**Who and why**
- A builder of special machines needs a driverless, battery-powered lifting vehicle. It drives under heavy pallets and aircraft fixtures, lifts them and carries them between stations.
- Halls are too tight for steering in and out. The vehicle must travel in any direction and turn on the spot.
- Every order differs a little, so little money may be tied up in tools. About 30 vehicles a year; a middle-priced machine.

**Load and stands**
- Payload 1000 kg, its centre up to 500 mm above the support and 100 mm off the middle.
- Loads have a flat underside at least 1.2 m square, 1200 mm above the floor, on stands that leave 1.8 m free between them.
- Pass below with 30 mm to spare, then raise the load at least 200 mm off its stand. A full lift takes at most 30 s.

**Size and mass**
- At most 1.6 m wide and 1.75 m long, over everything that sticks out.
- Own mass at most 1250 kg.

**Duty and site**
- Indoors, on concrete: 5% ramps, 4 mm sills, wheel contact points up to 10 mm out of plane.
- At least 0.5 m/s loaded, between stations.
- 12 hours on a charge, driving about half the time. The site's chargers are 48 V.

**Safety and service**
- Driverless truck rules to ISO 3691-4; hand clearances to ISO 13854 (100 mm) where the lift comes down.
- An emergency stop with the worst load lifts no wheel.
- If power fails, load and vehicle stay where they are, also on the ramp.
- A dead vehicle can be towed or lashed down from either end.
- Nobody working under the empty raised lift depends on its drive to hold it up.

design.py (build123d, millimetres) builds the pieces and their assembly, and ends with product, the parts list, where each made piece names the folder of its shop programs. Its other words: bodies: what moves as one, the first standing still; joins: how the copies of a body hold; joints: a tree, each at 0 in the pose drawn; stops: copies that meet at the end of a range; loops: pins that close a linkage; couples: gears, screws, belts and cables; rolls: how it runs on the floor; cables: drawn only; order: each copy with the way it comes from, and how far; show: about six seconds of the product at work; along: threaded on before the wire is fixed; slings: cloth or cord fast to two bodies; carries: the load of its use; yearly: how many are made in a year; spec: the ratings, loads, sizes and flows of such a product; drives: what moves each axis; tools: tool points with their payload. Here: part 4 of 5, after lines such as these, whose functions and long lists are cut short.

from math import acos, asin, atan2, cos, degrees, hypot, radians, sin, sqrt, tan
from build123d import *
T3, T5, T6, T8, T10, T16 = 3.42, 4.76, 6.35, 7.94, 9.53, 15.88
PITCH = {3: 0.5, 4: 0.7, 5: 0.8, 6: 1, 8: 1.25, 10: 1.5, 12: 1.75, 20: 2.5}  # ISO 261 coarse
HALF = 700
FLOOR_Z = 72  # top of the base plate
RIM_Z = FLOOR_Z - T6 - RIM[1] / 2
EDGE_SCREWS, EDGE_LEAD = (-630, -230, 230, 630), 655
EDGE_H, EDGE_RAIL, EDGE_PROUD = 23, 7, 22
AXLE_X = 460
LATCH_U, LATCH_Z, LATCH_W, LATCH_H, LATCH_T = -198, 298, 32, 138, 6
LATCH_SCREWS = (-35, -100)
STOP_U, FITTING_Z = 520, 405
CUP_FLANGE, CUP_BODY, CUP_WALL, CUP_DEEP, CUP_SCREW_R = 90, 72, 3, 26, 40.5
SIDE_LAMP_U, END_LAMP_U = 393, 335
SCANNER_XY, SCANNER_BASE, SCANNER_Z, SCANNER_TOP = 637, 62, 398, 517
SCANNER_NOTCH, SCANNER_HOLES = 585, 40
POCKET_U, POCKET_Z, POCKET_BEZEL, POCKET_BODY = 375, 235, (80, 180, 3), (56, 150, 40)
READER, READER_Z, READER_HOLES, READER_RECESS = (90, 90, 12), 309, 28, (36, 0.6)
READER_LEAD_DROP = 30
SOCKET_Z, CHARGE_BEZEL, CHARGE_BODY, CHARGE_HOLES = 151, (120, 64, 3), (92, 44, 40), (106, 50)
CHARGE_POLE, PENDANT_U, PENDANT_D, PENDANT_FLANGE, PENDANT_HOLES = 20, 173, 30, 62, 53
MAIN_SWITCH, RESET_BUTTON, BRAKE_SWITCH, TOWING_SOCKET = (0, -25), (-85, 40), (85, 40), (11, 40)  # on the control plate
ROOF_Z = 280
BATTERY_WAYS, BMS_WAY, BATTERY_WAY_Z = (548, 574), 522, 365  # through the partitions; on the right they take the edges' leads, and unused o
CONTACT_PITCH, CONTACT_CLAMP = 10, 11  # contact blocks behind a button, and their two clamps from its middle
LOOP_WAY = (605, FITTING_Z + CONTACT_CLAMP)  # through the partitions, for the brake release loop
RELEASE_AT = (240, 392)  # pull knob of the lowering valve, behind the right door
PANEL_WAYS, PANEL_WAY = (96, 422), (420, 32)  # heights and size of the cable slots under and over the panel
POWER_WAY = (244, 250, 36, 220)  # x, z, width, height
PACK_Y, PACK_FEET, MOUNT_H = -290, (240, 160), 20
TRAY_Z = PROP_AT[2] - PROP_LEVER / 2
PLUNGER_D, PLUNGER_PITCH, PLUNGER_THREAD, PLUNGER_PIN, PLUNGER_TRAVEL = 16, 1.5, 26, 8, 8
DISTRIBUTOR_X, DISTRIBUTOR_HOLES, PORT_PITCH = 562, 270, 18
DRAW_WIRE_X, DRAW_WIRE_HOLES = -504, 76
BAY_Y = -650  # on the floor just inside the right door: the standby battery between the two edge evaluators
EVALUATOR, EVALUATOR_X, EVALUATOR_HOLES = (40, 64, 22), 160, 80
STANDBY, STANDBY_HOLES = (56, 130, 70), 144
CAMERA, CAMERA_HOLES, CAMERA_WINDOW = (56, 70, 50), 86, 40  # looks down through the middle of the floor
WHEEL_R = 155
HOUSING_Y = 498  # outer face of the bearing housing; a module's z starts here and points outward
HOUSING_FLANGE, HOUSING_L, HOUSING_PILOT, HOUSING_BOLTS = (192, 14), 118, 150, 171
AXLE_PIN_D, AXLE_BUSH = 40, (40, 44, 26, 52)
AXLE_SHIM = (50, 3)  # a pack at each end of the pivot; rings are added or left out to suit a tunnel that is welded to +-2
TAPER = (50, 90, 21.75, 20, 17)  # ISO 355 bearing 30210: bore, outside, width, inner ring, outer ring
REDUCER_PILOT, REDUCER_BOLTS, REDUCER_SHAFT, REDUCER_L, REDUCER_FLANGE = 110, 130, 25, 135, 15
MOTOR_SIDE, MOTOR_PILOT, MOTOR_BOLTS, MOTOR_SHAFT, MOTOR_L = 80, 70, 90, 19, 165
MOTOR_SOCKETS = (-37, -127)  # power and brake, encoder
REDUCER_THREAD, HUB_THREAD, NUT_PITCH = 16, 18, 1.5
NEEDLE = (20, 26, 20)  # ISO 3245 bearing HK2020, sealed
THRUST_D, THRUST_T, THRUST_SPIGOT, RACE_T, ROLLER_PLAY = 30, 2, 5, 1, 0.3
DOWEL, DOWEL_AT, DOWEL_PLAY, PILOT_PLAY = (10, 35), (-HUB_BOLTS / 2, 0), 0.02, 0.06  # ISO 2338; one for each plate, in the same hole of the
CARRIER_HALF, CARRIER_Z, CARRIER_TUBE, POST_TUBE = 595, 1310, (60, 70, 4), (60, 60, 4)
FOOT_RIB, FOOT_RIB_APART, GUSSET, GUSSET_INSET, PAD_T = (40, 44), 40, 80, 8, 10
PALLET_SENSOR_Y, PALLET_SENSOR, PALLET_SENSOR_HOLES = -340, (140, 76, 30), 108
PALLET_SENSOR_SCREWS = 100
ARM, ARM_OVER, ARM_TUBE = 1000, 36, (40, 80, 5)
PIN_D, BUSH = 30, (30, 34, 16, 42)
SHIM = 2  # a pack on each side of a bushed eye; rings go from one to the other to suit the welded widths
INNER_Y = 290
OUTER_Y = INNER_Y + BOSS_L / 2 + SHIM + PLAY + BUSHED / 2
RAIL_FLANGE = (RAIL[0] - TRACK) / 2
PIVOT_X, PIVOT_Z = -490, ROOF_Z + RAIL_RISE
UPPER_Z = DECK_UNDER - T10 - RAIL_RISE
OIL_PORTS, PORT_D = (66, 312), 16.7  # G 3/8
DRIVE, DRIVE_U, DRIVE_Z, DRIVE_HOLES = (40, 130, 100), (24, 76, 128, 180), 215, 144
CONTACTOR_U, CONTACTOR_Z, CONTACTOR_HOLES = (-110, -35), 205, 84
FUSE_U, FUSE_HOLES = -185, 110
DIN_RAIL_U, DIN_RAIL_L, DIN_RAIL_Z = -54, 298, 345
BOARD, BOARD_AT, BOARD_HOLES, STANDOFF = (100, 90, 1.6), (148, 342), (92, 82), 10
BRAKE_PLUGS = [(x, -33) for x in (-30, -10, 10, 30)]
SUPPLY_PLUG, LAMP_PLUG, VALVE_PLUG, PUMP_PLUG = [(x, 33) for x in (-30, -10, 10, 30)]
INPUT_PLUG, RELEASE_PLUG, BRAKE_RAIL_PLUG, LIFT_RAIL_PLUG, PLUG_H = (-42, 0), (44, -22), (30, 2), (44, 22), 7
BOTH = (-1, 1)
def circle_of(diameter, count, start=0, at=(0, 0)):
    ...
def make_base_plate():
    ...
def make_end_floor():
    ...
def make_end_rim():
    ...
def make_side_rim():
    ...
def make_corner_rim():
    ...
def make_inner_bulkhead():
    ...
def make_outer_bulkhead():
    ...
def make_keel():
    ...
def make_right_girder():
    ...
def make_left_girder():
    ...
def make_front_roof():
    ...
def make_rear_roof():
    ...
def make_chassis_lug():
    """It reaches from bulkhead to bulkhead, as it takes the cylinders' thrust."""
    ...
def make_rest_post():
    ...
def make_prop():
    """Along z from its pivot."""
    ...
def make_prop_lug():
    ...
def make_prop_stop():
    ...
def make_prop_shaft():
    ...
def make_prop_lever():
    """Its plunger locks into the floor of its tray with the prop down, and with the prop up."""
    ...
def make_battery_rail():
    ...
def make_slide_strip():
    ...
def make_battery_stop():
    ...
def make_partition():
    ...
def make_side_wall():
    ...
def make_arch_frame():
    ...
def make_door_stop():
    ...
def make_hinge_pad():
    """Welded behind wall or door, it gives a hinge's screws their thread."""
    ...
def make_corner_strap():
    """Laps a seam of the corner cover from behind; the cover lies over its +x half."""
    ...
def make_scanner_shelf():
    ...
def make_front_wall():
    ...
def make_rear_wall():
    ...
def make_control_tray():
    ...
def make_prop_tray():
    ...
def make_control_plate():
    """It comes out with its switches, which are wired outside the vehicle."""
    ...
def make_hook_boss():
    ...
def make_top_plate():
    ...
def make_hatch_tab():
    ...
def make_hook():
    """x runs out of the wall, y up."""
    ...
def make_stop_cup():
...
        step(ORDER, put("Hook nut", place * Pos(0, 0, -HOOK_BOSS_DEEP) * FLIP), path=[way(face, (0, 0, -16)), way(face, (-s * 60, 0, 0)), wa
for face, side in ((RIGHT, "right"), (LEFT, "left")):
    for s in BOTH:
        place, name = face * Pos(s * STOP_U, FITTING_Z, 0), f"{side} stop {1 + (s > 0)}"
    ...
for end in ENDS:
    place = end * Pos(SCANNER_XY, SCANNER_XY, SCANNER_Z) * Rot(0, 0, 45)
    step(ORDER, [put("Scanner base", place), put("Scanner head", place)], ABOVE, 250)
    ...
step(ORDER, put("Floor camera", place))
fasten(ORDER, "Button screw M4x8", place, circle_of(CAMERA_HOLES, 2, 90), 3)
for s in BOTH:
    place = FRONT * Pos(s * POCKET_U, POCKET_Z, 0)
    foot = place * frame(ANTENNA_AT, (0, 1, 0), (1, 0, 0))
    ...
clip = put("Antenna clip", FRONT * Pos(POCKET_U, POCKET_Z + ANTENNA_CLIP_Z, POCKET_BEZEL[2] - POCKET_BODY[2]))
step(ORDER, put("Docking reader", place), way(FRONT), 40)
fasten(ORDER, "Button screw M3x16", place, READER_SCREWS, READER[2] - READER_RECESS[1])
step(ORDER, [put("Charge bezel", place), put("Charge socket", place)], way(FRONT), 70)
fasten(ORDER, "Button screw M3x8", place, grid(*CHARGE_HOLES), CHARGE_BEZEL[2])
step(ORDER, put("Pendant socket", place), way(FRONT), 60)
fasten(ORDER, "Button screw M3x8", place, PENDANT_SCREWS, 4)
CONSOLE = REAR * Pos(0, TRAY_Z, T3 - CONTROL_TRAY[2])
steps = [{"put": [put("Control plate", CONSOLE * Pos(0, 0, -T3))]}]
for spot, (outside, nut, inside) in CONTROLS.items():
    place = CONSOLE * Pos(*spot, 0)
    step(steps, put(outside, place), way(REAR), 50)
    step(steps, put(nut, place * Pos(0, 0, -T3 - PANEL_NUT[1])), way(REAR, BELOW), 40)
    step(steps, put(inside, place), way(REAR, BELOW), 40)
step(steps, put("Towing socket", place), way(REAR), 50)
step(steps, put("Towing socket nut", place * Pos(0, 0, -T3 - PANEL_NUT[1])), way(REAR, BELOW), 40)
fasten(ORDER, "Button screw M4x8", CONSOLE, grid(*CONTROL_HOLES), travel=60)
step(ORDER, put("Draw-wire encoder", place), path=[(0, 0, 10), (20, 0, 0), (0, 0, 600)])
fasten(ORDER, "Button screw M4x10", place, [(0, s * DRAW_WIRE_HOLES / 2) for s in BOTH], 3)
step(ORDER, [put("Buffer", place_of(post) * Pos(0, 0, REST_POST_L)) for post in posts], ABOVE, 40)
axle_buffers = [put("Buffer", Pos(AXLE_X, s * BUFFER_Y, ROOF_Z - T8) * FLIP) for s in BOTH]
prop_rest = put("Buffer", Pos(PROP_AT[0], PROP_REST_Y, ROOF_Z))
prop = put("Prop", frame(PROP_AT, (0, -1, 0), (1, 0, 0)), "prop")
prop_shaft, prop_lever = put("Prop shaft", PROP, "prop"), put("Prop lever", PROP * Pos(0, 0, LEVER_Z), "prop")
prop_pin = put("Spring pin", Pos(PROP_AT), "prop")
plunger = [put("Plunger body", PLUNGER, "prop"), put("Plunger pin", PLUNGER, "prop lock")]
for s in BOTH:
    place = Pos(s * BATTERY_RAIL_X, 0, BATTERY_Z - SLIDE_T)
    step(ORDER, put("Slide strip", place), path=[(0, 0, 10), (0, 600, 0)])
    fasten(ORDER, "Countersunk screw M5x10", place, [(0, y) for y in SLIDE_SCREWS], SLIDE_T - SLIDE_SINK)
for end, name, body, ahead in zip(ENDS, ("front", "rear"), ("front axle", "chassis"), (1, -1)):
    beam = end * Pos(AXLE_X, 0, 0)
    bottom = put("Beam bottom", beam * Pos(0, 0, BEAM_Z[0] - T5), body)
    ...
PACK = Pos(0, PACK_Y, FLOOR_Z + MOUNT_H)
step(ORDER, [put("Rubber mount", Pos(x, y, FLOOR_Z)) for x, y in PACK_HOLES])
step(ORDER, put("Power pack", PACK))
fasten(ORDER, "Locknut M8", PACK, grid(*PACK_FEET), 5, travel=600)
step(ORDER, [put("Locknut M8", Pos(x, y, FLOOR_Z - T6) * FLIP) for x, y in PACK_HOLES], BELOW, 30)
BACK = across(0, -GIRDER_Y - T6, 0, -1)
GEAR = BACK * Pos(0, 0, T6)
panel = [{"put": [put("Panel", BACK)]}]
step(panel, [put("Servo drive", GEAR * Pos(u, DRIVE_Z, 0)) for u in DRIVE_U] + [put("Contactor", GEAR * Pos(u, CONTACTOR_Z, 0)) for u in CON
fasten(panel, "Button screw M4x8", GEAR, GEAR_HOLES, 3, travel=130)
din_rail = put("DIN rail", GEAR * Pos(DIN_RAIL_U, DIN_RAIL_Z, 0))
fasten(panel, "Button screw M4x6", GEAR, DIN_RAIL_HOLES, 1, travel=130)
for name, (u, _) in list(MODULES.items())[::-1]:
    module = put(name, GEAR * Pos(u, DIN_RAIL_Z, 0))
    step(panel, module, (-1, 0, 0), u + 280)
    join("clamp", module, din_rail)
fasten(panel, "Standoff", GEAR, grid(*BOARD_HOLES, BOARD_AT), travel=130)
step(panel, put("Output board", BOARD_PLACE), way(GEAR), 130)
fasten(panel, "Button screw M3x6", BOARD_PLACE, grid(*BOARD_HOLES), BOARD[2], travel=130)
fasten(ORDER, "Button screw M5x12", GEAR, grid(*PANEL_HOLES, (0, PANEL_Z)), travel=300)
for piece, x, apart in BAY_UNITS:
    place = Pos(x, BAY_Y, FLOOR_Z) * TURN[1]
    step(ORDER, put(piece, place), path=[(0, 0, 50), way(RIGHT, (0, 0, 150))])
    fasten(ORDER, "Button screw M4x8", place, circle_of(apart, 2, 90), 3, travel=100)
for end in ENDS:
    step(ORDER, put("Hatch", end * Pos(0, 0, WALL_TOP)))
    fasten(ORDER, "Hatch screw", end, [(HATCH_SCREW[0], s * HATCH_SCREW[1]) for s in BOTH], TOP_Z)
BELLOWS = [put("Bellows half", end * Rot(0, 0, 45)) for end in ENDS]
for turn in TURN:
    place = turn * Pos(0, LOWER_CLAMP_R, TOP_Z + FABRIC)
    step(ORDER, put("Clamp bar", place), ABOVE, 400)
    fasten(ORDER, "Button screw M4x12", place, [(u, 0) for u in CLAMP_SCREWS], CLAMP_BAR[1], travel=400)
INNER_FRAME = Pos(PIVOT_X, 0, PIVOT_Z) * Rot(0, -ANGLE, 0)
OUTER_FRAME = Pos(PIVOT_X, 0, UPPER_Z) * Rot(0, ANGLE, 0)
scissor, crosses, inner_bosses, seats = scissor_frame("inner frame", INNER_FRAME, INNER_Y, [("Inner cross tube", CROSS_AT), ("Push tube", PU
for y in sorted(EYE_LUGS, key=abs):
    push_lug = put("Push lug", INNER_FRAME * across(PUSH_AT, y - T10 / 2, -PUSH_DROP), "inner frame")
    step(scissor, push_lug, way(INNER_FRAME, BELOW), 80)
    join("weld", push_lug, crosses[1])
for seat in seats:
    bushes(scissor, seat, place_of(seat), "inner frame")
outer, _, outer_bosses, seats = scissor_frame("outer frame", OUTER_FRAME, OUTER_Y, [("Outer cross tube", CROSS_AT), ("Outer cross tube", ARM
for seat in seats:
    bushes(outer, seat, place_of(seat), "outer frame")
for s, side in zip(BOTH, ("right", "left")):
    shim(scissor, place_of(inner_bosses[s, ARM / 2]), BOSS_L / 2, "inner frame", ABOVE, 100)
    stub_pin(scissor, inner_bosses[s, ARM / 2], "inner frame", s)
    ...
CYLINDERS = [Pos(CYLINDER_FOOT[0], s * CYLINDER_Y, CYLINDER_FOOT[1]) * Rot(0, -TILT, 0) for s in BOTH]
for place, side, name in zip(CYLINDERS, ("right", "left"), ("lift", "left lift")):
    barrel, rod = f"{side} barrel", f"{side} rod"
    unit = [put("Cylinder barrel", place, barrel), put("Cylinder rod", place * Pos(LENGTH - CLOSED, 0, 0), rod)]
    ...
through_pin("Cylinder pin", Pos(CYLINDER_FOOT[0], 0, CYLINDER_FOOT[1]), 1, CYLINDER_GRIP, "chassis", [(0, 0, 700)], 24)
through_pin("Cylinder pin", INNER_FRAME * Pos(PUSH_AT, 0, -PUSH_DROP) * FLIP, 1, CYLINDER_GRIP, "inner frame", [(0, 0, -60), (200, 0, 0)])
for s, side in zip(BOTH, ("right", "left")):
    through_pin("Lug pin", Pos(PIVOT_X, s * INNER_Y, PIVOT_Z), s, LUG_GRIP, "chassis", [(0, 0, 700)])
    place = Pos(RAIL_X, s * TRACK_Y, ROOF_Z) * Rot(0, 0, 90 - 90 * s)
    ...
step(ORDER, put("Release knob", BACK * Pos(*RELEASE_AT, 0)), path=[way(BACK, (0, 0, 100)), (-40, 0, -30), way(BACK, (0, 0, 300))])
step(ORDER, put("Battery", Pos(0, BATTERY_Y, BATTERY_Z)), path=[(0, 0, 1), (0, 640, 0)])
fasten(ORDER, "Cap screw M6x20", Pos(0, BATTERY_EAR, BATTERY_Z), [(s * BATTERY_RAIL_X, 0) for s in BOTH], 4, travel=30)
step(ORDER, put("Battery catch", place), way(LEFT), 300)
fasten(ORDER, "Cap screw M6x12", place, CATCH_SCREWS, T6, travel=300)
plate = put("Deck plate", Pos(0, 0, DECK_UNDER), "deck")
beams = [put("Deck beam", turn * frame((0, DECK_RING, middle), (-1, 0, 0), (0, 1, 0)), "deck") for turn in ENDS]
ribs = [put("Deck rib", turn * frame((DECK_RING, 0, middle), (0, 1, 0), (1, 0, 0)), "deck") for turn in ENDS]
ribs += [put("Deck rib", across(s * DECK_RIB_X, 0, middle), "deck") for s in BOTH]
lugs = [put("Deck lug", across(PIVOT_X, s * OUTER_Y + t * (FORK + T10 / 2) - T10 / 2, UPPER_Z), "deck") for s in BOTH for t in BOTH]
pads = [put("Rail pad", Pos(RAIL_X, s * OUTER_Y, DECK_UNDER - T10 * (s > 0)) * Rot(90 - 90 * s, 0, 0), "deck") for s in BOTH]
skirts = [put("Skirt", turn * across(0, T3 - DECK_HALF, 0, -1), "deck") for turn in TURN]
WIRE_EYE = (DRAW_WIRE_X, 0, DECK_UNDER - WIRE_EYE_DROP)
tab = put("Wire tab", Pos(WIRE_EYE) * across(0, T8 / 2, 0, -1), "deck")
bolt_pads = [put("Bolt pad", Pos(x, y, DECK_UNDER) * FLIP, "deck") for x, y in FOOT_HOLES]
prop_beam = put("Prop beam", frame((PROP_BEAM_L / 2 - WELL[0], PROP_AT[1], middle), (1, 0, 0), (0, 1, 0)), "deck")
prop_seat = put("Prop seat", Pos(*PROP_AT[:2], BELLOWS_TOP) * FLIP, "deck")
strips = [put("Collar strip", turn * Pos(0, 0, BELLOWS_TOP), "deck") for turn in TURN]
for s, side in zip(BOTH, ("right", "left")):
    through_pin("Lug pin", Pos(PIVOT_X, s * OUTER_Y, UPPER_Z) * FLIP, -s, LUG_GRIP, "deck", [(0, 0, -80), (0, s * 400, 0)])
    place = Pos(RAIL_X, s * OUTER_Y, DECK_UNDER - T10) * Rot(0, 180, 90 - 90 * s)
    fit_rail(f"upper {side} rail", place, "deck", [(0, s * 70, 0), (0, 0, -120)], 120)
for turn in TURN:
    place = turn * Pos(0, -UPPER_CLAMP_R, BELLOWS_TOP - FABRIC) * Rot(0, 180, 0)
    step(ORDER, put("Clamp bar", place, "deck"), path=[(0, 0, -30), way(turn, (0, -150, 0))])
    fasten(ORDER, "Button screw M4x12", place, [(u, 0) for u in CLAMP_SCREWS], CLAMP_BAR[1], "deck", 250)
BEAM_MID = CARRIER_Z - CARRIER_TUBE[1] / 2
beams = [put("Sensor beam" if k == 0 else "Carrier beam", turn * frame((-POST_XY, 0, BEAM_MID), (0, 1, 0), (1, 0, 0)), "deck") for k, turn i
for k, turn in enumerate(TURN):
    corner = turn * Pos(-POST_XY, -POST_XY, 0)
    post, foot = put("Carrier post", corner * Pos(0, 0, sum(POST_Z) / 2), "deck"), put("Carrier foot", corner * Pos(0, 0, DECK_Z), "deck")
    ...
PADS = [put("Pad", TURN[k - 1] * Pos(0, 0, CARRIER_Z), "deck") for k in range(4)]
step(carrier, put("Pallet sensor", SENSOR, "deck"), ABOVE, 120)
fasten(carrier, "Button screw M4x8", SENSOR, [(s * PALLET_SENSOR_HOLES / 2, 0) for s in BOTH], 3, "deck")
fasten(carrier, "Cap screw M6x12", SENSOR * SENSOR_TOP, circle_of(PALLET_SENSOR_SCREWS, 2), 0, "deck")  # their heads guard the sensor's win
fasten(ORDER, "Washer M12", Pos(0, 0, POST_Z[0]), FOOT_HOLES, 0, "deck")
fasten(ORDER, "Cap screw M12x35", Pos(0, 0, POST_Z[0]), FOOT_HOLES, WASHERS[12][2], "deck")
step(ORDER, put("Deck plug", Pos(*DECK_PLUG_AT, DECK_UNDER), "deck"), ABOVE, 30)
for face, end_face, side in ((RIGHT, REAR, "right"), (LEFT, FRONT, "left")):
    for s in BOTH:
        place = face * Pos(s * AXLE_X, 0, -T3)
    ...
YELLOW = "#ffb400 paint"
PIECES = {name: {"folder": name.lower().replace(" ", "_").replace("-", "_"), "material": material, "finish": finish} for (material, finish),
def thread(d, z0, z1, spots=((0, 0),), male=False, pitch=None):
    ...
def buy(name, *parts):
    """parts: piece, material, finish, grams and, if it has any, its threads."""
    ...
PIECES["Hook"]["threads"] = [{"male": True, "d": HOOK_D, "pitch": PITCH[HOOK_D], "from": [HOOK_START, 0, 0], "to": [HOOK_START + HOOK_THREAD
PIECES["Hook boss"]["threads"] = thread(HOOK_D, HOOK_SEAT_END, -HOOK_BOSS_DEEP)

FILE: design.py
for piece in PLACES:
    kind, _, size = piece.rpartition(" ")
    if standard := {"Button screw": "ISO7380", "Cap screw": "ISO4762", "Countersunk screw": "ISO10642", "Set screw": "ISO4026", "Locknut": "ISO7040", "Washer": "ISO7089"}.get(kind):
        PIECES[piece] = {"bought": f"{standard} {size}", "finish": "zinc steel"}
PIECES["Dowel"] = {"bought": f"ISO2338 {DOWEL[0]}x{DOWEL[1]}"}
PIECES["Hook nut"] = {"bought": "ISO4035 M20"}
PIECES["Hatch screw"] = {"bought": "ISO10642 M5x10", "finish": YELLOW}
PIECES["O-ring"] = {"bought": "ORING 106x2"}
buy("large washer ISO 7093 M5", ("Cam washer", "steel", "zinc steel", 1.5))
buy("open cable grommet, hole 20, bore 14, groove 3.5", ("Grommet", "rubber EPDM", "black rubber", 2))
buy("open cable grommet, hole 14, bore 6, groove 6.4", ("Floor grommet", "rubber EPDM", "black rubber", 2))
buy("blind grommet, hole 14, head 18, groove 6.4", ("Deck plug", "rubber EPDM", "black rubber", 3))
for piece, length in (("Passage trim", 280), ("Panel way trim", 880), ("Power way trim", 485)):
    buy(f"rubber edge trim for 6 mm plate, cut to {length}", (piece, "rubber EPDM", "black rubber", round(0.03 * length)))
buy("pull knob for a Bowden cable, with an M6 bulkhead stud", ("Release knob", "brass", "red plastic", 25, thread(6, 0, -T6 - 10, male=True)))
buy("drawn cup needle bearing HK2020-2RS, 20 x 26 x 20, two lip seals, greased for life", ("Needle bearing", "bearing steel 100Cr6", "bright steel", 25))
buy("hardened and ground thrust washer 20 x 30 x 1", ("Thrust washer", "bearing steel 100Cr6", "ground steel", 3))
buy("pack of four shim rings DIN 988 30 x 42 x 0.5", ("Shim pack", "steel", "bright steel", 11))
buy("pack of six shim rings DIN 988 40 x 50 x 0.5", ("Axle shim pack", "steel", "bright steel", 16))
buy("spring pin ISO 8752 6 x 40", ("Spring pin", "spring steel", "blackened spring steel", 6))
buy("index plunger M16x1.5, pin 8, travel 8, no rest position",
    ("Plunger body", "steel", "zinc steel", 35, thread(PLUNGER_D, -1, -PLUNGER_THREAD, male=True, pitch=PLUNGER_PITCH)), ("Plunger pin", "steel pin with a PA6 knob", "black plastic", 35))
buy("taper roller bearing 30210, 50 x 90 x 21.75", ("Bearing cup", "bearing steel 100Cr6", "ground steel", 178), ("Bearing cone", "bearing steel 100Cr6", "ground steel", 362))
buy("self-locking bearing nut KM10, M50 x 1.5", ("Bearing nut", "steel", "blackened steel", 140, thread(TAPER[0], 0, 11, pitch=NUT_PITCH)))
buy("rotary shaft seal 70 x 90 x 10, type A, nbr", ("Shaft seal", "rubber NBR", "black rubber", 55))
buy("parallel key DIN 6885 A 14 x 9 x 56", ("Key", "steel C45", "bright steel", 52))
buy("flanged composite bush 30 x 34 x 16, flange 42", ("Pivot bush", "mild steel strip with sintered bronze and PTFE lining", "tin-plated steel", 31))
buy("flanged composite bush 40 x 44 x 26, flange 52", ("Axle bush", "mild steel strip with sintered bronze and PTFE lining", "tin-plated steel", 62))
buy("shaft circlip DIN 471 30 x 1.5, groove 28.6 x 1.6", ("Circlip", "spring steel", "blackened spring steel", 3))
PIECES["Circlip"]["flexible"] = True
buy("planetary gearbox, 120 frame, two stages, 64:1, 260 N m", ("Reducer case", "steel", "black paint", 5800, thread(6, -REDUCER_L, 16 - REDUCER_L, MOTOR_HOLES)), ("Reducer output", "steel", "bright steel", 1800), ("Reducer input", "steel", "bright steel", 400, [{"male": False, "d": 5, "pitch": PITCH[5], "from": point(Location(SET_SCREW), (0, 0, 20)), "to": point(Location(SET_SCREW), (0, 0, MOTOR_SHAFT / 2))}]))
buy("brushless servo motor 48 V 750 W 3000 rpm, 2.4 N m, 24 V power-off brake 1.5 N m, encoder", ("Motor case", "aluminium", "black paint", 2700), ("Motor rotor", "steel", "bright steel", 1100))
buy("hydraulic cylinder 63/35 x 200, eye ends for 30 mm pins, 180 bar, with a 35 mm stop tube",
    ("Cylinder barrel", "steel", "grey paint", 6176, thread(PORT_D, PORT_TOP, PORT_TOP - 12, [(x, 0) for x in OIL_PORTS], pitch=1.337)), ("Cylinder rod", "steel, hard chromed", "chrome", 4186))
buy("hose-burst valve G 3/8, shuts at 4 l/min, with hose tail", ("Burst valve", "steel", "zinc steel", 80, thread(PORT_D, 0, -10, male=True, pitch=1.337)))
buy("sintered breather plug G 3/8", ("Breather", "brass", "brass", 25, thread(PORT_D, 0, -10, male=True, pitch=1.337)))
buy("hydraulic power pack 48 V 1.1 kW, 2.6 l/min, 2 l tank, relief valve at 54 bar, check valve, pressure sensor, 24 V lowering valve with hand release and a pressure-compensated flow regulator of 2.6 l/min",
    ("Power pack", "steel", "grey paint", 15900))
buy("rubber mount 30 x 20 with two M8 studs", ("Rubber mount", "rubber NR", "black rubber", 45, thread(8, 0, -MOUNT_STUD, male=True) + thread(8, MOUNT_H, MOUNT_H + MOUNT_STUD, male=True)))
buy("rubber buffer 50 x 20 with an M10 stud, cut to 7.5", ("Buffer", "rubber NR", "black rubber", 80, thread(10, 0, -7.5, male=True)))
buy("LiFePO4 battery 51.2 V 120 Ah in a steel case, 150 A, 240 A for 30 s, with BMS protection on CAN, thermistors, a 250 A fuse, a load plug and a switched charging plug fused at 100 A", ("Battery", "steel", "#1f4f8f paint", 64000))
for kind, ends, grams in (("Side", "two active corners", 1), ("End", "plain ends", 0.97)):
    buy(f"safety edge 23 x 22 on an aluminium rail, {ends}, 8k2", (f"{kind} edge rail", "aluminium", "black paint", 600 * grams, thread(5, 0, EDGE_RAIL, [(u, 0) for u in EDGE_SCREWS])), (f"{kind} edge rubber", "rubber EPDM", "black rubber", 350 * grams))
buy("LED marker lamp 24 V 3 W, two rows", ("Lamp base", "aluminium", "chrome", 55), ("Lamp lens", "PC", "white plastic", 18))
buy("emergency stop button 22 mm, 40 mm head, twist release, 3 NC",
    ("Stop body", "PA6", "black plastic", 14, thread(22, -13, -0.5, male=True, pitch=1.5)), ("Stop head", "PA6", "red plastic", 14), ("Panel nut", "PA6", "grey plastic", 4, thread(22, *PANEL_NUT, pitch=1.5)), ("Stop contacts", "PA6", "grey plastic", 39))
buy("push button 22 mm, 24 V, 2 NO", ("Reset button", "PA6", "blue plastic", 16, thread(22, -13, -0.5, male=True, pitch=1.5)), ("Reset nut", "PA6", "grey plastic", 4, thread(22, *PANEL_NUT, pitch=1.5)), ("Reset contacts", "PA6", "grey plastic", 28))
buy("two-pole battery switch 60 V 250 A, 22 mm mounting, with an auxiliary contact that is closed when it is off",
    ("Main switch knob", "PA6", "red plastic", 60, thread(22, -SWITCH_STUD, -0.5, male=True, pitch=1.5)), ("Main switch nut", "PA6", "grey plastic", 4, thread(22, *PANEL_NUT, pitch=1.5)), ("Main switch body", "PA6", "black plastic", 420, thread(22, -13, -SWITCH_STUD, pitch=1.5)))
buy("panel socket 22 mm, 4 pins, 24 V 4 A, with a screw cap", ("Towing socket", "aluminium", "chrome", 35, thread(22, -13, -0.5, male=True, pitch=1.5)), ("Towing socket nut", "brass", "chrome", 6, thread(22, *PANEL_NUT, pitch=1.5)))
buy("key switch 22 mm, two positions that stay, 24 V 4 A, 2 NO and 1 NC", ("Brake switch", "PA6", "black plastic", 35, thread(22, -13, -0.5, male=True, pitch=1.5)), ("Brake switch nut", "PA6", "grey plastic", 4, thread(22, *PANEL_NUT, pitch=1.5)), ("Brake switch contacts", "PA6", "grey plastic", 39))
buy("NiMH standby battery 24 V 2.5 Ah with an isolated charger and a 4 A fuse", ("Standby battery", "ABS", "black plastic", 800))
buy("safety edge evaluator 24 V, two 8k2 inputs, two safe outputs", ("Edge evaluator", "PA6", "yellow plastic", 110))
buy("floor camera 24 V 3 W for guide lines and position codes, Ethernet", ("Floor camera", "ABS", "black plastic", 200))
buy("safety laser scanner 270 degrees, 24 V 4 W, two safe outputs, switched fields, range data on Ethernet", ("Scanner base", "aluminium", "aluminium", 220, thread(5, 0, 9, circle_of(SCANNER_HOLES, 2, 90))), ("Scanner head", "PC", "black plastic", 60))
buy("stub antenna 2.4 GHz with an M8 bulkhead stud", ("Antenna", "brass", "black plastic", 25, thread(8, 0, -ANTENNA_STUD, male=True)))
buy("RFID docking reader 24 V 2 W", ("Docking reader", "ABS", "#55585e plastic", 140))
buy("charging socket, two poles and two pilot contacts, 60 V 80 A", ("Charge bezel", "stainless steel 304", "stainless steel", 100), ("Charge socket", "PA6", "black plastic", 130))
buy("round flanged pendant socket for a 30 mm hole, 8 pins, with screw cap", ("Pendant socket", "aluminium", "chrome", 135))
buy("die-cast cabinet hinge 54 x 56", ("Wall leaf", "zinc", "black paint", 65), ("Door leaf", "zinc", "black paint", 55))
buy("cabinet latch with a flat handle that clicks home, 8 mm square", ("Latch body", "zinc", "#4a4a4c paint", 160, thread(4, 0, LATCH_T - 1, [(0, v) for v in LATCH_SCREWS])), ("Latch handle", "zinc", "#66686b paint", 100, thread(5, CAM_Z - T3 + 0.2, CAM_Z + 7)))
buy("inductive safety limit switch M12 x 1, 4 mm range, 24 V, two safe outputs", ("Limit switch", "brass", "chrome", 30, thread(12, 1 - RAIL_FLANGE, 42, male=True, pitch=1)), ("Switch nut", "brass", "chrome", 4, thread(12, 0, 4, pitch=1)))
buy("draw-wire encoder 750 mm, 24 V, CAN", ("Draw-wire encoder", "aluminium", "aluminium", 450))
buy("optical pallet sensor 24 V on its bracket", ("Pallet sensor", "steel", YELLOW, 480, [{"male": False, "d": 6, "pitch": PITCH[6], "from": point(SENSOR_TOP, (u, v, 0)), "to": point(SENSOR_TOP, (u, v, -6))} for u, v in circle_of(PALLET_SENSOR_SCREWS, 2)]))
buy("safe input and output module 24 V, CANopen Safety, 14 M12 ports of 8 pins", ("Distributor", "PA6", "black plastic", 380))
buy("servo drive 48 V, 20 A, 60 A peak, CANopen, STO, safe stop 1, safely limited speed", ("Servo drive", "aluminium", "black paint", 600))
buy("DC contactor 200 A, 24 V coil, with precharge", ("Contactor", "PBT-GF30 V0", "white plastic", 450))
buy("fuse holder with a 200 A 80 V fuse and a tap fused at 10 A", ("Fuse holder", "PBT-GF30 V0", "red plastic", 140))
buy("top-hat rail 35 x 7.5", ("DIN rail", "steel", "zinc steel", 100))
buy("DC converter 48 V to 24 V 240 W, with rail clip", ("Converter", "aluminium", "aluminium", 600))
buy("programmable safety controller 24 V, CANopen Safety, four safe outputs of 4 A that switch plus and return, eight inputs, with rail clip", ("Safety controller", "PA6", "yellow plastic", 300))
buy("terminal strip of eight double-deck terminals, 32 clamps, with rail clip", ("Terminal strip", "PA6", "grey plastic", 90))
buy("vehicle controller 24 V 15 W with laser navigation and a gyro, two CAN and four Ethernet ports, with rail clip", ("Controller", "aluminium", "dark grey paint", 900))
buy("WLAN radio 24 V 5 W, with rail clip", ("Radio", "aluminium", "blue paint", 300))
buy("two-pole fused distribution block 250 A, with rail clip", ("Power block", "PA6", "grey plastic", 350))
buy("brass standoff M3 x 10, male and female", ("Standoff", "brass", "brass", 2, thread(3, 0, -4, male=True) + thread(3, STANDOFF, 3)))


# ---------------------------------------------------------------- cables and hoses

CABLES = []
BEND = 3.3  # radius of a bend, in diameters
RED, BLACK, GREY, ORANGE, GREEN, VIOLET, LEMON = (f"{colour} rubber" for colour in ("red", "black", "grey", "orange", "green", "#6a3d9a", "yellow"))


def cable(d, finish, *corners, body="chassis"):
    """Runs through its corners with rounded bends; a body's name among them holds the corners that follow."""
    held = []
    for corner in corners:
        if isinstance(corner, str):
            body = corner
        else:
            held.append((body, Vector(*corner)))
    legs = [(b - a).normalized() for (_, a), (_, b) in zip(held, held[1:])]
    through = [(*held[0], legs[0])]
    for (body, corner), before, after in zip(held[1:], legs, legs[1:]):
        back = BEND * d * tan(radians(before.get_angle(after)) / 2)
        for spot, heading in ((corner - before * back, before), (corner + after * back, after)):
            if (spot - through[-1][1]).dot(heading) > 1.5:
                through.append((body, spot, heading))
    through.append((*held[-1], legs[-1]))
    CABLES.append({"d": d, "finish": finish, "through": [[body, [round(v, 2) for v in spot], [round(v, 4) for v in heading]] for body, spot, heading in through]})


def gear(u, v, w):
    return point(GEAR, (u, v, w))

def jumper(d, finish, start, end, out):
    """Between two terminals that face the door."""
    cable(d, finish, gear(*start), gear(*start[:2], out), gear(*end[:2], out), gear(*end))


# Battery, main switch, fuse, contactors and power block: 35 mm2
CONVERTER_U, TERMINAL_U, SAFETY_U, CONTROLLER_U, RADIO_U, BLOCK_U = (u for u, _ in MODULES.values())
MODULE_TOP, MODULE_FOOT = (DIN_RAIL_Z + s * MODULE_H / 2 for s in (1, -1))
SWITCH_Z, OVER_ROOF = TRAY_Z + MAIN_SWITCH[1], ROOF_Z + 9
RISER_Y, SLACK_Y, SLACK_Z = 280, 80, 110  # what sits in an end wall has a loop of cable behind it, and is drawn out to be wired
FUSE_IN, FUSE_OUT = ((FUSE_U, CONTACTOR_Z + s * 30, 35) for s in (1, -1))
STUDS = [(u, CONTACTOR_Z + s * 24, 72) for u in CONTACTOR_U for s in BOTH]
POLES = ((RED, -575, -606, -157, -236, 110, FUSE_IN), (BLACK, -589, -620, -172, -251, 190, (BLOCK_U - 10, 378, MODULE_DEEP)))
for way_y, (finish, lane_x, x, y, way_x, out, end) in zip(BATTERY_WAYS, POLES):
    spots = (-BATTERY_PLUG_X, way_y), (lane_x, way_y), (lane_x, 420), (x, 350), (x, RISER_Y)
    inlet, outlet = ([(x, s * SWITCH_HALF, SWITCH_Z), (x, s * SLACK_Y, SWITCH_Z), (x, s * SLACK_Y, SLACK_Z)] for s in (1, -1))
    cable(11, finish, *[(*spot, BATTERY_WAY_Z) for spot in spots], (x, RISER_Y, SLACK_Z), *inlet[::-1])
    cable(11, finish, *outlet, (x, y, SLACK_Z), (x, y, OVER_ROOF), (way_x, y, OVER_ROOF), gear(way_x, OVER_ROOF, out), gear(*end[:2], out), gear(*end))
jumper(11, RED, FUSE_OUT, STUDS[0], 115)
jumper(11, RED, STUDS[1], STUDS[3], 115)
jumper(11, RED, STUDS[2], (BLOCK_U - 10, 358, MODULE_DEEP), 175)

# Charging: 25 mm2
for s, way_y, finish, x, lane_x in zip((1, -1), BATTERY_WAYS, (RED, BLACK), (603, 618), (575, 589)):
    cable(10, finish, (HALF - CHARGE_BODY[2], s * CHARGE_POLE, SOCKET_Z), (x, s * CHARGE_POLE, SOCKET_Z), (x, -120, SOCKET_Z), (x, -120, 230), (x, RISER_Y, 230), (x, RISER_Y, BATTERY_WAY_Z),
          (x, 350, BATTERY_WAY_Z), (lane_x, 420, BATTERY_WAY_Z), (lane_x, way_y, BATTERY_WAY_Z), (BATTERY_PLUG_X, way_y, BATTERY_WAY_Z))

# Power pack: motor, starting relay, lowering valve and hoses
PACK_Z = FLOOR_Z + MOUNT_H


def plug(spot):
    return BOARD_AT[0] + spot[0], BOARD_AT[1] + spot[1], STANDOFF + BOARD[2] + PLUG_H


cable(11, BLACK, gear(BLOCK_U + 10, 378, MODULE_DEEP), gear(BLOCK_U + 10, 378, 200), gear(POWER_WAY[0], PACK_Z + 146, 200), (POWER_WAY[0], PACK_Y, PACK_Z + 146), (180, PACK_Y, PACK_Z + 146))
for spot, x, y, z in ((VALVE_PLUG, 18, PACK_Y - 18, PACK_Z + PACK_TOP + 35), (PUMP_PLUG, 150, PACK_Y - 25, PACK_Z + 146)):
    u, v, w = plug(spot)
    cable(5, GREY, gear(u, v, w), gear(u, v, 50), gear(u, PANEL_WAYS[1], 50), (u, -436, PANEL_WAYS[1]), (u, -436, 385), (x, -400, 340), (x, -400, z), (x, y, z))
cable(4, BLACK, point(BACK, (*RELEASE_AT, -T6 - 10)), (RELEASE_AT[0], -420, RELEASE_AT[1]), (RELEASE_AT[0], -420, 325), (90, -350, 325), (18, PACK_Y, 325), (18, PACK_Y, PACK_Z + PACK_TOP + 62))
for place, side, outlet, reach, z in zip(CYLINDERS, ("right", "left"), PACK_OUTLETS, (70, 112), (310, 333)):
    start, turn = (point(place, (OIL_PORTS[0], 0, PORT_TOP + BURST_VALVE_H + out)) for out in (0, reach))
    x, y, top = point(PACK, (*outlet, PACK_TOP + 15))
    cable(11, BLACK, start, turn, "chassis", (turn[0], y, z), (x, y, z), (x, y, top), body=f"{side} barrel")

# Wheel drives: supply, bus, brake, then motor and encoder cables along the right girder
MOTORS = ((-1, -1, "chassis"), (-1, 1, "chassis"), (1, 1, "front axle"), (1, -1, "front axle"))
MOTOR_Y, SOCKET_X = HOUSING_Y - HOUSING_L - REDUCER_L, AXLE_X - MOTOR_SIDE / 2 - 18
BLOCK_OUTLETS = (BLOCK_U - 10, 312), (BLOCK_U, 326), (BLOCK_U + 12, 312), (BLOCK_U + 10, 345)
bus, stop = (CONTROLLER_U + 20, 312, MODULE_DEEP), (SAFETY_U + 10, 312, MODULE_DEEP)
for k, (u, (ahead, side, body)) in enumerate(zip(DRIVE_U, MOTORS)):
    supply, stop_in, stop_out, bus_in, bus_out, brake = ((u, DRIVE_Z + v, DRIVE[2] + 8) for v in DRIVE_SOCKETS)
    jumper(8, BLACK, (*BLOCK_OUTLETS[k], MODULE_DEEP), supply, 138 + 9 * k)
    jumper(5, VIOLET, bus, bus_in, 132)
    jumper(4, LEMON, stop, stop_in, 122)
    bus, stop = bus_out, stop_out
    jumper(4, GREY, plug(BRAKE_PLUGS[k]), brake, 186)
    lanes = ((10, ORANGE, 92, -430 if side < 0 else -412, 305 if side < 0 else 266), (7, GREEN, 105, -438 if side < 0 else -422, 292 if side < 0 else 280))
    for (du, w), socket, (d, finish, z, y, x) in zip(DRIVE_PLUGS, MOTOR_SOCKETS, lanes):
        to_y = side * (MOTOR_Y + socket)
        cable(d, finish, gear(u + du, DRIVE_Z - DRIVE[1] / 2 - 12, w), gear(u + du, z, w), (u + du, y, z), (ahead * x, y, z), (ahead * x, y + 90, WHEEL_R),
              (ahead * x, to_y - 110, WHEEL_R), body, (ahead * x, to_y, WHEEL_R), (ahead * SOCKET_X, to_y, WHEEL_R))

# 24 V on the panel
cable(4, RED, gear(FUSE_U - 7, FUSE_OUT[1], 30), gear(FUSE_U - 28, FUSE_OUT[1], 30), gear(FUSE_U - 28, 272, 30), gear(CONVERTER_U, 272, 30), gear(CONVERTER_U, MODULE_FOOT, 30))
LINKS = (
    (BLACK, BLOCK_U, CONVERTER_U - 12, 92, 30), (GREY, CONVERTER_U, TERMINAL_U - 8, 86, 16), (GREY, TERMINAL_U + 8, SAFETY_U, 86, 16),
    (GREY, TERMINAL_U, CONTROLLER_U - 30, 68, 16), (GREY, SAFETY_U, CONTROLLER_U - 10, 58, 16), (GREEN, CONTROLLER_U + 30, RADIO_U, 78, 16),
)
for finish, start, end, w, rise in LINKS:
    cable(4, finish, gear(start, MODULE_TOP, w), gear(start, MODULE_TOP + rise, w), gear(end, MODULE_TOP + rise, w), gear(end, MODULE_TOP, w))
for u, w in zip(CONTACTOR_U, (25, 45)):
    cable(4, GREY, gear(SAFETY_U - 16, MODULE_FOOT, w), gear(SAFETY_U - 16, 270, w), gear(u + 22, 270, w), gear(u + 22, CONTACTOR_Z + 34, w))
BOARD_LINKS = (
    (GREY, TERMINAL_U, SUPPLY_PLUG, 48, 50), (GREY, TERMINAL_U, LAMP_PLUG, 76, 58), (GREY, CONTROLLER_U + 10, INPUT_PLUG, 58, 40),
    (LEMON, SAFETY_U + 12, BRAKE_RAIL_PLUG, 84, 50), (LEMON, SAFETY_U + 12, LIFT_RAIL_PLUG, 39, 50),
)
for finish, start, spot, w, rise in BOARD_LINKS:
    u, v, low = plug(spot)
    cable(5, finish, gear(start, MODULE_TOP, w), gear(start, MODULE_TOP + rise, w), gear(u, MODULE_TOP + rise, w), gear(u, v, w), gear(u, v, low))


def branch(end, side, port, finish, *corners, d=5):
    """From a port of an end's distributor into its lane, and on; in that end's frame, y counted toward the side."""
    y, z = PORTS[port], lane(port)
    spots = [(DISTRIBUTOR_X, y, PORT_Z), (DISTRIBUTOR_X, y, z), *[(*corner, z)[:3] for corner in corners]]
    return [d, finish, *[point(end, (x, side * y, z)) for x, y, z in spots]]


def lane(port):
    return 350 + 11 * port + 14 * (port == len(PORTS) - 1)


def to_controller(u):
    """From the lane along the right girder, through the way over the panel."""
    return (CONTROLLER_U + u, -DATA_Y, DATA_Z), gear(CONTROLLER_U + u, DATA_Z, 30), gear(CONTROLLER_U + u, MODULE_TOP, 30)


X, LAMP_BACK, STOP_BACK = DISTRIBUTOR_X, HALF - 8, HALF + CUP_WALL - CUP_DEEP - STOP_DEEP
DATA_X, DATA_Y, DATA_Z = 584, 420, 416
for end, ahead in zip(ENDS, (1, -1)):
    for s in BOTH:
        cable(*branch(end, s, 3, GREY, (X, 510), (SIDE_LAMP_U, 510), (SIDE_LAMP_U, 640, FITTING_Z), (SIDE_LAMP_U, LAMP_BACK, FITTING_Z)))
        cable(*branch(end, s, 4, LEMON, (X, 530), (STOP_U, 595, FITTING_Z), (STOP_U, STOP_BACK, FITTING_Z)))
        cable(*branch(end, s, 5, GREY, (X, END_LAMP_U), (LAMP_BACK, END_LAMP_U)))
    cable(*branch(end, 1, 0, LEMON, (X, SCANNER_XY + 3.5), (SCANNER_XY, SCANNER_XY + 3.5), (SCANNER_XY, SCANNER_XY + 3.5, SCANNER_Z)))
    y = SCANNER_XY - 3
    spots = [(SCANNER_XY, y, SCANNER_Z), (SCANNER_XY, y, 368), (SCANNER_XY, 590, 368), (DATA_X, 530, 388), (DATA_X, 490, 388)]
    spots += [(DATA_X, -345, 388), (DATA_X, -385, DATA_Z)] if ahead > 0 else [(DATA_X, 455, DATA_Z)]
    cable(6, GREEN, *[point(end, spot) for spot in spots], (ahead * DATA_X, -DATA_Y, DATA_Z), *to_controller(40 * ahead))
    u, y = ahead * TERMINAL_U + 6, -gear(0, 0, 30)[1]
    cable(*branch(end, -ahead, 6, GREY, (X, 425), (u, 425), (u, y), (u, y, MODULE_TOP), d=9))
FRONT_END, REAR_END = ENDS
cable(*branch(FRONT_END, 1, 1, GREY, (660, PORTS[1]), (660, PORTS[1], 240), (660, 0, 240), (660, 0, READER_Z - READER_LEAD_DROP), (HALF - 10, 0, READER_Z - READER_LEAD_DROP)))
cable(*branch(FRONT_END, 1, 2, GREY, (638, PORTS[2]), (638, PORTS[2], SLACK_Z), (638, 0, SLACK_Z), (638, 0, SOCKET_Z), (HALF - CHARGE_BODY[2], 0, SOCKET_Z)))
cable(*branch(FRONT_END, 1, 6, GREY, (X, 130), (640, 130), (640, 130, SLACK_Z), (640, PENDANT_U, SLACK_Z), (640, PENDANT_U, SOCKET_Z), (HALF - 24, PENDANT_U, SOCKET_Z)))
cable(*branch(REAR_END, -1, 1, VIOLET, (22 - DRAW_WIRE_X, PORTS[1]), (22 - DRAW_WIRE_X, 20), (22 - DRAW_WIRE_X, 20, ROOF_Z + 60)))
cable(*branch(REAR_END, -1, 6, VIOLET, (X, 380), (X, 420, DATA_Z), (X, BMS_WAY, DATA_Z), (480, BMS_WAY, DATA_Z), (430, BMS_WAY, BATTERY_WAY_Z), (BATTERY_PLUG_X, BMS_WAY, BATTERY_WAY_Z)))

# Floor camera and pressure sensor
cable(6, GREEN, (20, 0, FLOOR_Z + CAMERA[2]), (20, 0, 156), (70, 0, 156), (70, -150, 156), (70, -150, 270), (70, -DATA_Y, 270), (CONTROLLER_U + 20, -DATA_Y, 330), *to_controller(20))
cable(5, GREY, point(PACK, (-18, 0, PACK_TOP + 40)), (-18, PACK_Y, 292), (CONTROLLER_U - 35, PACK_Y, 292), (CONTROLLER_U - 35, -DATA_Y, 292), (CONTROLLER_U - 20, -DATA_Y, 350), *to_controller(-20))

# Safety edges: up each corner and through the right partitions to the evaluators, which report straight to the safety controller
EDGE_LANE_Z, EDGE_DROPS = 342, ((246, -686, 140), (252, -680, 128))
for ahead in BOTH:
    x, z = ahead * EVALUATOR_X, FLOOR_Z + EVALUATOR_TOP
    for side, way_y, (down_x, down_y, low) in zip((1, -1), BATTERY_WAYS, EDGE_DROPS):
        inlet = (EDGE_LEAD, side * HALF, RIM_Z) if side == ahead else (HALF, side * EDGE_LEAD, RIM_Z)
        over = [(EDGE_LEAD, EDGE_LEAD), (EDGE_LEAD, 510), (DATA_X, 510), (DATA_X, -way_y)] if side > 0 else [(EDGE_LEAD, -EDGE_LEAD), (EDGE_LEAD, -way_y)]
        spots = [inlet, (EDGE_LEAD, side * EDGE_LEAD, RIM_Z), *[(*spot, EDGE_LANE_Z) for spot in over], (360, -way_y, EDGE_LANE_Z), (310, -way_y, BATTERY_WAY_Z), (down_x, -way_y, BATTERY_WAY_Z)]
        spots += [(down_x, down_y, BATTERY_WAY_Z), (down_x, down_y, low), *[(EVALUATOR_X - side * PORT_PITCH, BAY_Y, level) for level in (low, z)]]
        cable(3.5, LEMON, *[(ahead * spot[0], *spot[1:]) for spot in spots])
    u, behind = SAFETY_U + ahead * 12, BAY_Y + STANDBY[0] / 2 + 10
    cable(5, LEMON, (x, BAY_Y, z), (x, BAY_Y, 130), (x, behind, 130), (u, behind, 130), (u, behind, 335), gear(u, 335, MODULE_DEEP))


def clamp(place, contact, upper):
    """A clamp of the contact blocks behind a button."""
    return point(place, (contact * CONTACT_PITCH, upper * CONTACT_CLAMP, -STOP_DEEP))


# Reset button, and the brake switch's NC contact, to safe inputs of the rear distributor
RESET, KEY_SWITCH = (CONSOLE * Pos(*spot, 0) for spot in (RESET_BUTTON, BRAKE_SWITCH))
TRENCH_X = 598
for side, place in zip(BOTH, (RESET, KEY_SWITCH)):
    _, y, z = end = clamp(place, 0, -1)
    cable(*branch(REAR_END, side, 2, LEMON, (X, 130), (TRENCH_X, 130), (TRENCH_X, 130, 260)), (-TRENCH_X, y, 260), (-TRENCH_X, y, z), end)

# Brake release loop, two cores: standby battery, rear right stop, brake switch, towing socket, main switch, the other three stops, output board
(LOOP_Y, LOOP_HIGH), LOOP_LOW = LOOP_WAY, FITTING_Z - CONTACT_CLAMP
LOOP_X, LOOP_LANE, LOOP_ARCH, STANDBY_TOP = STOP_U + CONTACT_PITCH, 573, 435, FLOOR_Z + STANDBY[2]


def along_side(ahead, side):
    """From a stop button's third contact toward the partition."""
    return [(ahead * LOOP_X, side * y, LOOP_HIGH) for y in (STOP_BACK, LOOP_Y)]


def along_end(ahead, side):
    """From its other clamp into the lane through the girder."""
    return [(ahead * x, side * y, LOOP_LOW) for x, y in ((LOOP_X, STOP_BACK), (LOOP_X, LOOP_Y), (LOOP_LANE, LOOP_Y - 20))]


def to_console(side, y):
    return [*along_end(-1, side), (-LOOP_LANE, side * RISER_Y, LOOP_LOW), (-TRENCH_X, side * 200, LOOP_ARCH), (-TRENCH_X, y, LOOP_ARCH)]


key_in, key_out = (clamp(KEY_SWITCH, contact, 1) for contact in (1, -1))
auxiliary = [(-TRENCH_X, s * CONTACT_CLAMP, SWITCH_Z + SWITCH_HALF + AUXILIARY_H) for s in BOTH]
u, v, w = plug(RELEASE_PLUG)
cable(5, GREY, gear(TERMINAL_U, 335, MODULE_DEEP), (TERMINAL_U, BAY_Y + 15, 335), (TERMINAL_U, BAY_Y + 15, 280), (-55, BAY_Y + 15, 230), (-55, BAY_Y + 15, STANDBY_TOP))  # its charger
cable(5, GREY, (0, BAY_Y + 20, STANDBY_TOP), (0, BAY_Y + 20, 170), (-65, -LOOP_Y, 280), (-65, -LOOP_Y, LOOP_HIGH), *along_side(-1, -1)[::-1])
cable(5, GREY, *to_console(-1, key_in[1]), (-TRENCH_X, *key_in[1:]), key_in)
tow_in, tow_out = (point(CONSOLE * Pos(*TOWING_SOCKET, 0), (0, s * 4.5, -TOWING_DEEP)) for s in (1, -1))
cable(5, GREY, key_out, (-TRENCH_X, *key_out[1:]), (-TRENCH_X, *tow_in[1:]), tow_in)
cable(5, GREY, tow_out, (*auxiliary[0][:2], tow_out[2]), auxiliary[0])
cable(5, GREY, *to_console(1, CONTACT_CLAMP), auxiliary[1])
cable(5, GREY, *along_side(-1, 1), *along_side(1, 1)[::-1])
cable(5, GREY, *along_end(1, 1), *along_end(1, -1)[::-1])
cable(5, GREY, *along_side(1, -1), (u, -LOOP_Y, LOOP_HIGH), (u, -LOOP_Y, v), gear(u, v, w))

# Limit switches and antennas
for port, y, (x, switch_y, z) in zip((1, 2), (400, 360), [point(switch, (0, 0, 42)) for switch in SWITCHES]):
    cable(*branch(FRONT_END, -1, port, GREY, (X, y), (605, y), (605, y, 452), (x, -switch_y, 452), (x, -switch_y, z), d=4))
for s in BOTH:
    x, y, z = point(FRONT * Pos(s * POCKET_U, POCKET_Z, 0), (0, ANTENNA_AT[1] - ANTENNA_STUD, ANTENNA_AT[2]))
    up, along, u = 594 - 4 * s, -446 - 4 * s, RADIO_U + 6 * s
    cable(3, BLACK, (x, y, z), (x, y, 110), (up, y, 110), (up, along, 110), (up, along, 430), (u, along, 430), gear(u, 430, 15), gear(u, MODULE_TOP, 15))

# Pallet sensor: down a post, through the deck and along the right arms, with a loop at each pivot
BESIDE_POST, OUTER_SIDE, INNER_SIDE = POST_TUBE[0] - CARRIER_HALF + 4, -OUTER_Y - ARM_TUBE[0] / 2 - 3, -INNER_Y - ARM_TUBE[0] / 2 - 3
cable(*branch(REAR_END, 1, 1, BLACK, (X, 352)), "inner frame", point(INNER_FRAME, (30, -352, 10)), point(INNER_FRAME, (130, INNER_SIDE, 0)), point(INNER_FRAME, (200, INNER_SIDE, 0)),
      point(INNER_FRAME, (290, -385, -20)), point(INNER_FRAME, (ARM / 2 - 40, -385, -20)), "outer frame", point(OUTER_FRAME, (ARM / 2 - 40, -385, 20)), point(OUTER_FRAME, (300, OUTER_SIDE, 20)), point(OUTER_FRAME, (130, OUTER_SIDE, 0)),
      point(OUTER_FRAME, (20, -400, 0)), "deck", (PIVOT_X + 20, -490, UPPER_Z), (BESIDE_POST, BESIDE_POST, UPPER_Z), (BESIDE_POST, BESIDE_POST, POST_Z[1] - GUSSET),
      (BESIDE_POST + 12, PALLET_SENSOR_Y - 130, BEAM_MID), (BESIDE_POST + 12, PALLET_SENSOR_Y - 20, BEAM_MID))
cable(1, "steel", (DRAW_WIRE_X, 0, ROOF_Z + 72), "deck", (DRAW_WIRE_X, 0, WIRE_EYE[2] - 3.5))


def copies(part, piece):
    return [place * part for place in PLACES[piece]]


if __name__ == "__main__":
    assembly = Compound(children=[
        *copies(make_base_plate(), "Base plate"),  # Base plate
        *copies(make_side_rim(), "Side rim"),  # Side rim
        *copies(make_inner_bulkhead(), "Inner bulkhead"),  # Inner bulkhead
        *copies(make_keel(), "Keel"),  # Keel
        *copies(make_front_roof(), "Front roof"),  # Front roof
        *copies(make_rear_roof(), "Rear roof"),  # Rear roof
        *copies(make_right_girder(), "Right girder"),  # Right girder

        *copies(make_left_girder(), "Left girder"),  # Left girder
        *copies(make_end_floor(), "End floor"),  # End floor
        *copies(make_outer_bulkhead(), "Outer bulkhead"),  # Outer bulkhead
        *copies(make_end_rim(), "End rim"),  # End rim
        *copies(make_corner_rim(), "Corner rim"),  # Corner rim
        *copies(make_chassis_lug(), "Chassis lug"),  # Chassis lug
        *copies(make_rest_post(), "Rest post"),  # Rest post
        *copies(make_prop_lug(), "Prop lug"),  # Prop lug
        *copies(make_prop_stop(), "Prop stop"),  # Prop stop
        *copies(make_battery_rail(), "Battery rail"),  # Battery rail
        *copies(make_battery_stop(), "Battery stop"),  # Battery stop
        *copies(make_partition(), "Partition"),  # Partition
        *copies(make_side_wall(), "Side wall"),  # Side wall
        *copies(make_arch_frame(), "Arch frame"),  # Arch frame
        *copies(make_door_stop(), "Door stop"),  # Door stop
        *copies(make_corner_strap(), "Corner strap"),  # Corner strap
        *copies(make_hinge_pad(), "Hinge pad"),  # Hinge pad
        *copies(make_rear_wall(), "Rear wall"),  # Rear wall
        *copies(make_control_tray(), "Control tray"),  # Control tray
        *copies(make_prop_tray(), "Prop tray"),  # Prop tray
        *copies(make_front_wall(), "Front wall"),  # Front wall
        *copies(make_hook_boss(), "Hook boss"),  # Hook boss
        *copies(make_scanner_shelf(), "Scanner shelf"),  # Scanner shelf
        *copies(make_top_plate(), "Top plate"),  # Top plate
        *copies(make_hatch_tab(), "Hatch tab"),  # Hatch tab
        *copies(make_floor_grommet(), "Floor grommet"),  # Floor grommet
        *copies(make_grommet(), "Grommet"),  # Grommet
        *copies(make_passage_trim(), "Passage trim"),  # Passage trim
        *copies(make_panel_way_trim(), "Panel way trim"),  # Panel way trim
        *copies(make_power_way_trim(), "Power way trim"),  # Power way trim
        *copies(make_edge_rail(SIDE_EDGE_L), "Side edge rail"),  # Side edge rail
        *copies(make_side_edge_rubber(), "Side edge rubber"),  # Side edge rubber
        *copies(make_button_screw(5, 12), "Button screw M5x12"),  # Button screw M5x12
        *copies(make_lamp_base(), "Lamp base"),  # Lamp base
        *copies(make_lamp_lens(), "Lamp lens"),  # Lamp lens
        *copies(make_button_screw(3, 8), "Button screw M3x8"),  # Button screw M3x8
        *copies(make_edge_rail(END_EDGE_L), "End edge rail"),  # End edge rail
        *copies(make_edge_rubber(END_EDGE_L), "End edge rubber"),  # End edge rubber
        *copies(make_hook(), "Hook"),  # Hook
        *copies(make_hook_nut(), "Hook nut"),  # Hook nut
        *copies(make_stop_cup(), "Stop cup"),  # Stop cup
        *copies(make_stop_body(), "Stop body"),  # Stop body
        *copies(make_stop_head(), "Stop head"),  # Stop head
        *copies(make_panel_nut(), "Panel nut"),  # Panel nut
        *copies(make_contact_block(3), "Stop contacts"),  # Stop contacts
        *copies(make_scanner_base(), "Scanner base"),  # Scanner base
        *copies(make_scanner_head(), "Scanner head"),  # Scanner head
        *copies(make_distributor(), "Distributor"),  # Distributor
        *copies(make_edge_evaluator(), "Edge evaluator"),  # Edge evaluator
        *copies(flanged_case(STANDBY, STANDBY_HOLES), "Standby battery"),  # Standby battery
        *copies(make_floor_camera(), "Floor camera"),  # Floor camera
        *copies(make_button_screw(4, 10), "Button screw M4x10"),  # Button screw M4x10
        *copies(make_antenna_pocket(), "Antenna pocket"),  # Antenna pocket
        *copies(make_antenna(), "Antenna"),  # Antenna
        *copies(make_antenna_clip(), "Antenna clip"),  # Antenna clip
        *copies(make_washer(*WASHERS[8]), "Washer M8"),  # Washer M8
        *copies(make_locknut(8), "Locknut M8"),  # Locknut M8
        *copies(make_reader(), "Docking reader"),  # Docking reader
        *copies(make_button_screw(3, 16), "Button screw M3x16"),  # Button screw M3x16
        *copies(make_charge_bezel(), "Charge bezel"),  # Charge bezel
        *copies(make_charge_socket(), "Charge socket"),  # Charge socket
        *copies(make_pendant_socket(), "Pendant socket"),  # Pendant socket
        *copies(make_control_plate(), "Control plate"),  # Control plate
        *copies(make_main_switch_knob(), "Main switch knob"),  # Main switch knob
        *copies(make_panel_nut(), "Main switch nut"),  # Main switch nut
        *copies(make_main_switch_body(), "Main switch body"),  # Main switch body
        *copies(make_reset_button(), "Reset button"),  # Reset button
        *copies(make_panel_nut(), "Reset nut"),  # Reset nut
        *copies(make_contact_block(2), "Reset contacts"),  # Reset contacts
        *copies(make_brake_switch(), "Brake switch"),  # Brake switch
        *copies(make_panel_nut(), "Brake switch nut"),  # Brake switch nut
        *copies(make_contact_block(3), "Brake switch contacts"),  # Brake switch contacts
        *copies(make_towing_socket(), "Towing socket"),  # Towing socket
        *copies(make_panel_nut(), "Towing socket nut"),  # Towing socket nut
        *copies(make_draw_wire(), "Draw-wire encoder"),  # Draw-wire encoder
        *copies(make_buffer(), "Buffer"),  # Buffer
        *copies(make_prop(), "Prop"),  # Prop
        *copies(make_prop_shaft(), "Prop shaft"),  # Prop shaft
        *copies(make_prop_lever(), "Prop lever"),  # Prop lever
        *copies(make_spring_pin(), "Spring pin"),  # Spring pin
        *copies(make_plunger_body(), "Plunger body"),  # Plunger body
        *copies(make_plunger_pin(), "Plunger pin"),  # Plunger pin
        *copies(make_slide_strip(), "Slide strip"),  # Slide strip
        *copies(make_beam_bottom(), "Beam bottom"),  # Beam bottom
        *copies(make_beam_web(), "Beam web"),  # Beam web
        *copies(make_pivot_tube(), "Pivot tube"),  # Pivot tube
        *copies(make_beam_top(), "Beam top"),  # Beam top
        *copies(make_beam_end(), "Beam end"),  # Beam end
        *copies(flanged_bush(*AXLE_BUSH), "Axle bush"),  # Axle bush
        *copies(make_washer(AXLE_PIN_D + 0.1, *AXLE_SHIM), "Axle shim pack"),  # Axle shim pack
        *copies(make_bearing_housing(), "Bearing housing"),  # Bearing housing
        *copies(make_wheel_shaft(), "Wheel shaft"),  # Wheel shaft
        *copies(make_bearing_cup(), "Bearing cup"),  # Bearing cup
        *copies(make_bearing_cone(), "Bearing cone"),  # Bearing cone
        *copies(make_shaft_seal(), "Shaft seal"),  # Shaft seal
        *copies(make_bearing_nut(), "Bearing nut"),  # Bearing nut
        *copies(make_o_ring(), "O-ring"),  # O-ring
        *copies(make_reducer_case(), "Reducer case"),  # Reducer case
        *copies(make_reducer_output(), "Reducer output"),  # Reducer output
        *copies(make_reducer_input(), "Reducer input"),  # Reducer input
        *copies(make_cap_screw(8, 25), "Cap screw M8x25"),  # Cap screw M8x25
        *copies(make_motor_case(), "Motor case"),  # Motor case
        *copies(make_motor_rotor(), "Motor rotor"),  # Motor rotor
        *copies(make_cap_screw(6, 20), "Cap screw M6x20"),  # Cap screw M6x20
        *copies(make_set_screw(), "Set screw M5x8"),  # Set screw M5x8
        *copies(make_key(), "Key"),  # Key
        *copies(make_cap_screw(10, 30), "Cap screw M10x30"),  # Cap screw M10x30
        *copies(make_hub(), "Hub"),  # Hub
        *copies(make_dowel(), "Dowel"),  # Dowel
        *copies(make_left_hand_plate(), "Left-hand plate"),  # Left-hand plate
        *copies(make_cap_screw(8, 20), "Cap screw M8x20"),  # Cap screw M8x20
        *copies(make_roller_core(), "Roller core"),  # Roller core
        *copies(make_tread(), "Tread"),  # Tread
        *copies(make_needle_bearing(), "Needle bearing"),  # Needle bearing
        *copies(make_thrust_ring(), "Thrust ring"),  # Thrust ring
        *copies(make_roller_axle(), "Roller axle"),  # Roller axle
        *copies(make_washer(NEEDLE[0] + 0.1, THRUST_D, RACE_T), "Thrust washer"),  # Thrust washer
        *copies(make_washer(*WASHERS[12]), "Washer M12"),  # Washer M12
        *copies(make_cap_screw(8, 35), "Cap screw M8x35"),  # Cap screw M8x35
        *copies(make_end_washer(), "End washer"),  # End washer
        *copies(make_right_hand_plate(), "Right-hand plate"),  # Right-hand plate
        *copies(make_axle_pin(), "Axle pin"),  # Axle pin
        *copies(make_keeper(), "Keeper"),  # Keeper
        *copies(make_cap_screw(8, 16), "Cap screw M8x16"),  # Cap screw M8x16
        *copies(make_axle_packer(), "Axle packer"),  # Axle packer
        *copies(make_cap_screw(8, 50), "Cap screw M8x50"),  # Cap screw M8x50
        *copies(make_rubber_mount(), "Rubber mount"),  # Rubber mount
        *copies(make_power_pack(), "Power pack"),  # Power pack
        *copies(make_panel(), "Panel"),  # Panel
        *copies(make_servo_drive(), "Servo drive"),  # Servo drive
        *copies(make_contactor(), "Contactor"),  # Contactor
        *copies(make_fuse_holder(), "Fuse holder"),  # Fuse holder
        *copies(make_button_screw(4, 8), "Button screw M4x8"),  # Button screw M4x8
        *copies(make_din_rail(), "DIN rail"),  # DIN rail
        *copies(make_button_screw(4, 6), "Button screw M4x6"),  # Button screw M4x6
        *copies(din_module("Power block"), "Power block"),  # Power block
        *copies(din_module("Radio"), "Radio"),  # Radio
        *copies(din_module("Controller"), "Controller"),  # Controller
        *copies(din_module("Safety controller"), "Safety controller"),  # Safety controller
        *copies(din_module("Terminal strip"), "Terminal strip"),  # Terminal strip
        *copies(din_module("Converter"), "Converter"),  # Converter
        *copies(make_standoff(), "Standoff"),  # Standoff
        *copies(make_output_board(), "Output board"),  # Output board
        *copies(make_button_screw(3, 6), "Button screw M3x6"),  # Button screw M3x6
        *copies(make_arm(), "Arm"),  # Arm
        *copies(make_inner_cross_tube(), "Inner cross tube"),  # Inner cross tube
        *copies(make_push_tube(), "Push tube"),  # Push tube
        *copies(make_bush_boss(), "Bush boss"),  # Bush boss
        *copies(make_pin_boss(), "Pin boss"),  # Pin boss
        *copies(make_push_lug(), "Push lug"),  # Push lug
        *copies(flanged_bush(*BUSH), "Pivot bush"),  # Pivot bush
        *copies(make_outer_cross_tube(), "Outer cross tube"),  # Outer cross tube
        *copies(make_stub_pin(), "Stub pin"),  # Stub pin
        *copies(make_washer(PIN_D + 0.1, BUSH[3], SHIM), "Shim pack"),  # Shim pack
        *copies(make_circlip(), "Circlip"),  # Circlip
        *copies(make_track_roller(), "Track roller"),  # Track roller
        *copies(make_cylinder_barrel(), "Cylinder barrel"),  # Cylinder barrel
        *copies(make_cylinder_rod(), "Cylinder rod"),  # Cylinder rod
        *copies(make_burst_valve(), "Burst valve"),  # Burst valve
        *copies(make_breather(), "Breather"),  # Breather
        *copies(make_cylinder_pin(), "Cylinder pin"),  # Cylinder pin
        *copies(make_pin_keeper(), "Pin keeper"),  # Pin keeper
        *copies(make_cap_screw(6, 16), "Cap screw M6x16"),  # Cap screw M6x16
        *copies(make_lug_pin(), "Lug pin"),  # Lug pin
        *copies(make_rail_foot(), "Rail foot"),  # Rail foot
        *copies(make_rail(), "Rail"),  # Rail
        *copies(make_button_screw(8, 20), "Button screw M8x20"),  # Button screw M8x20
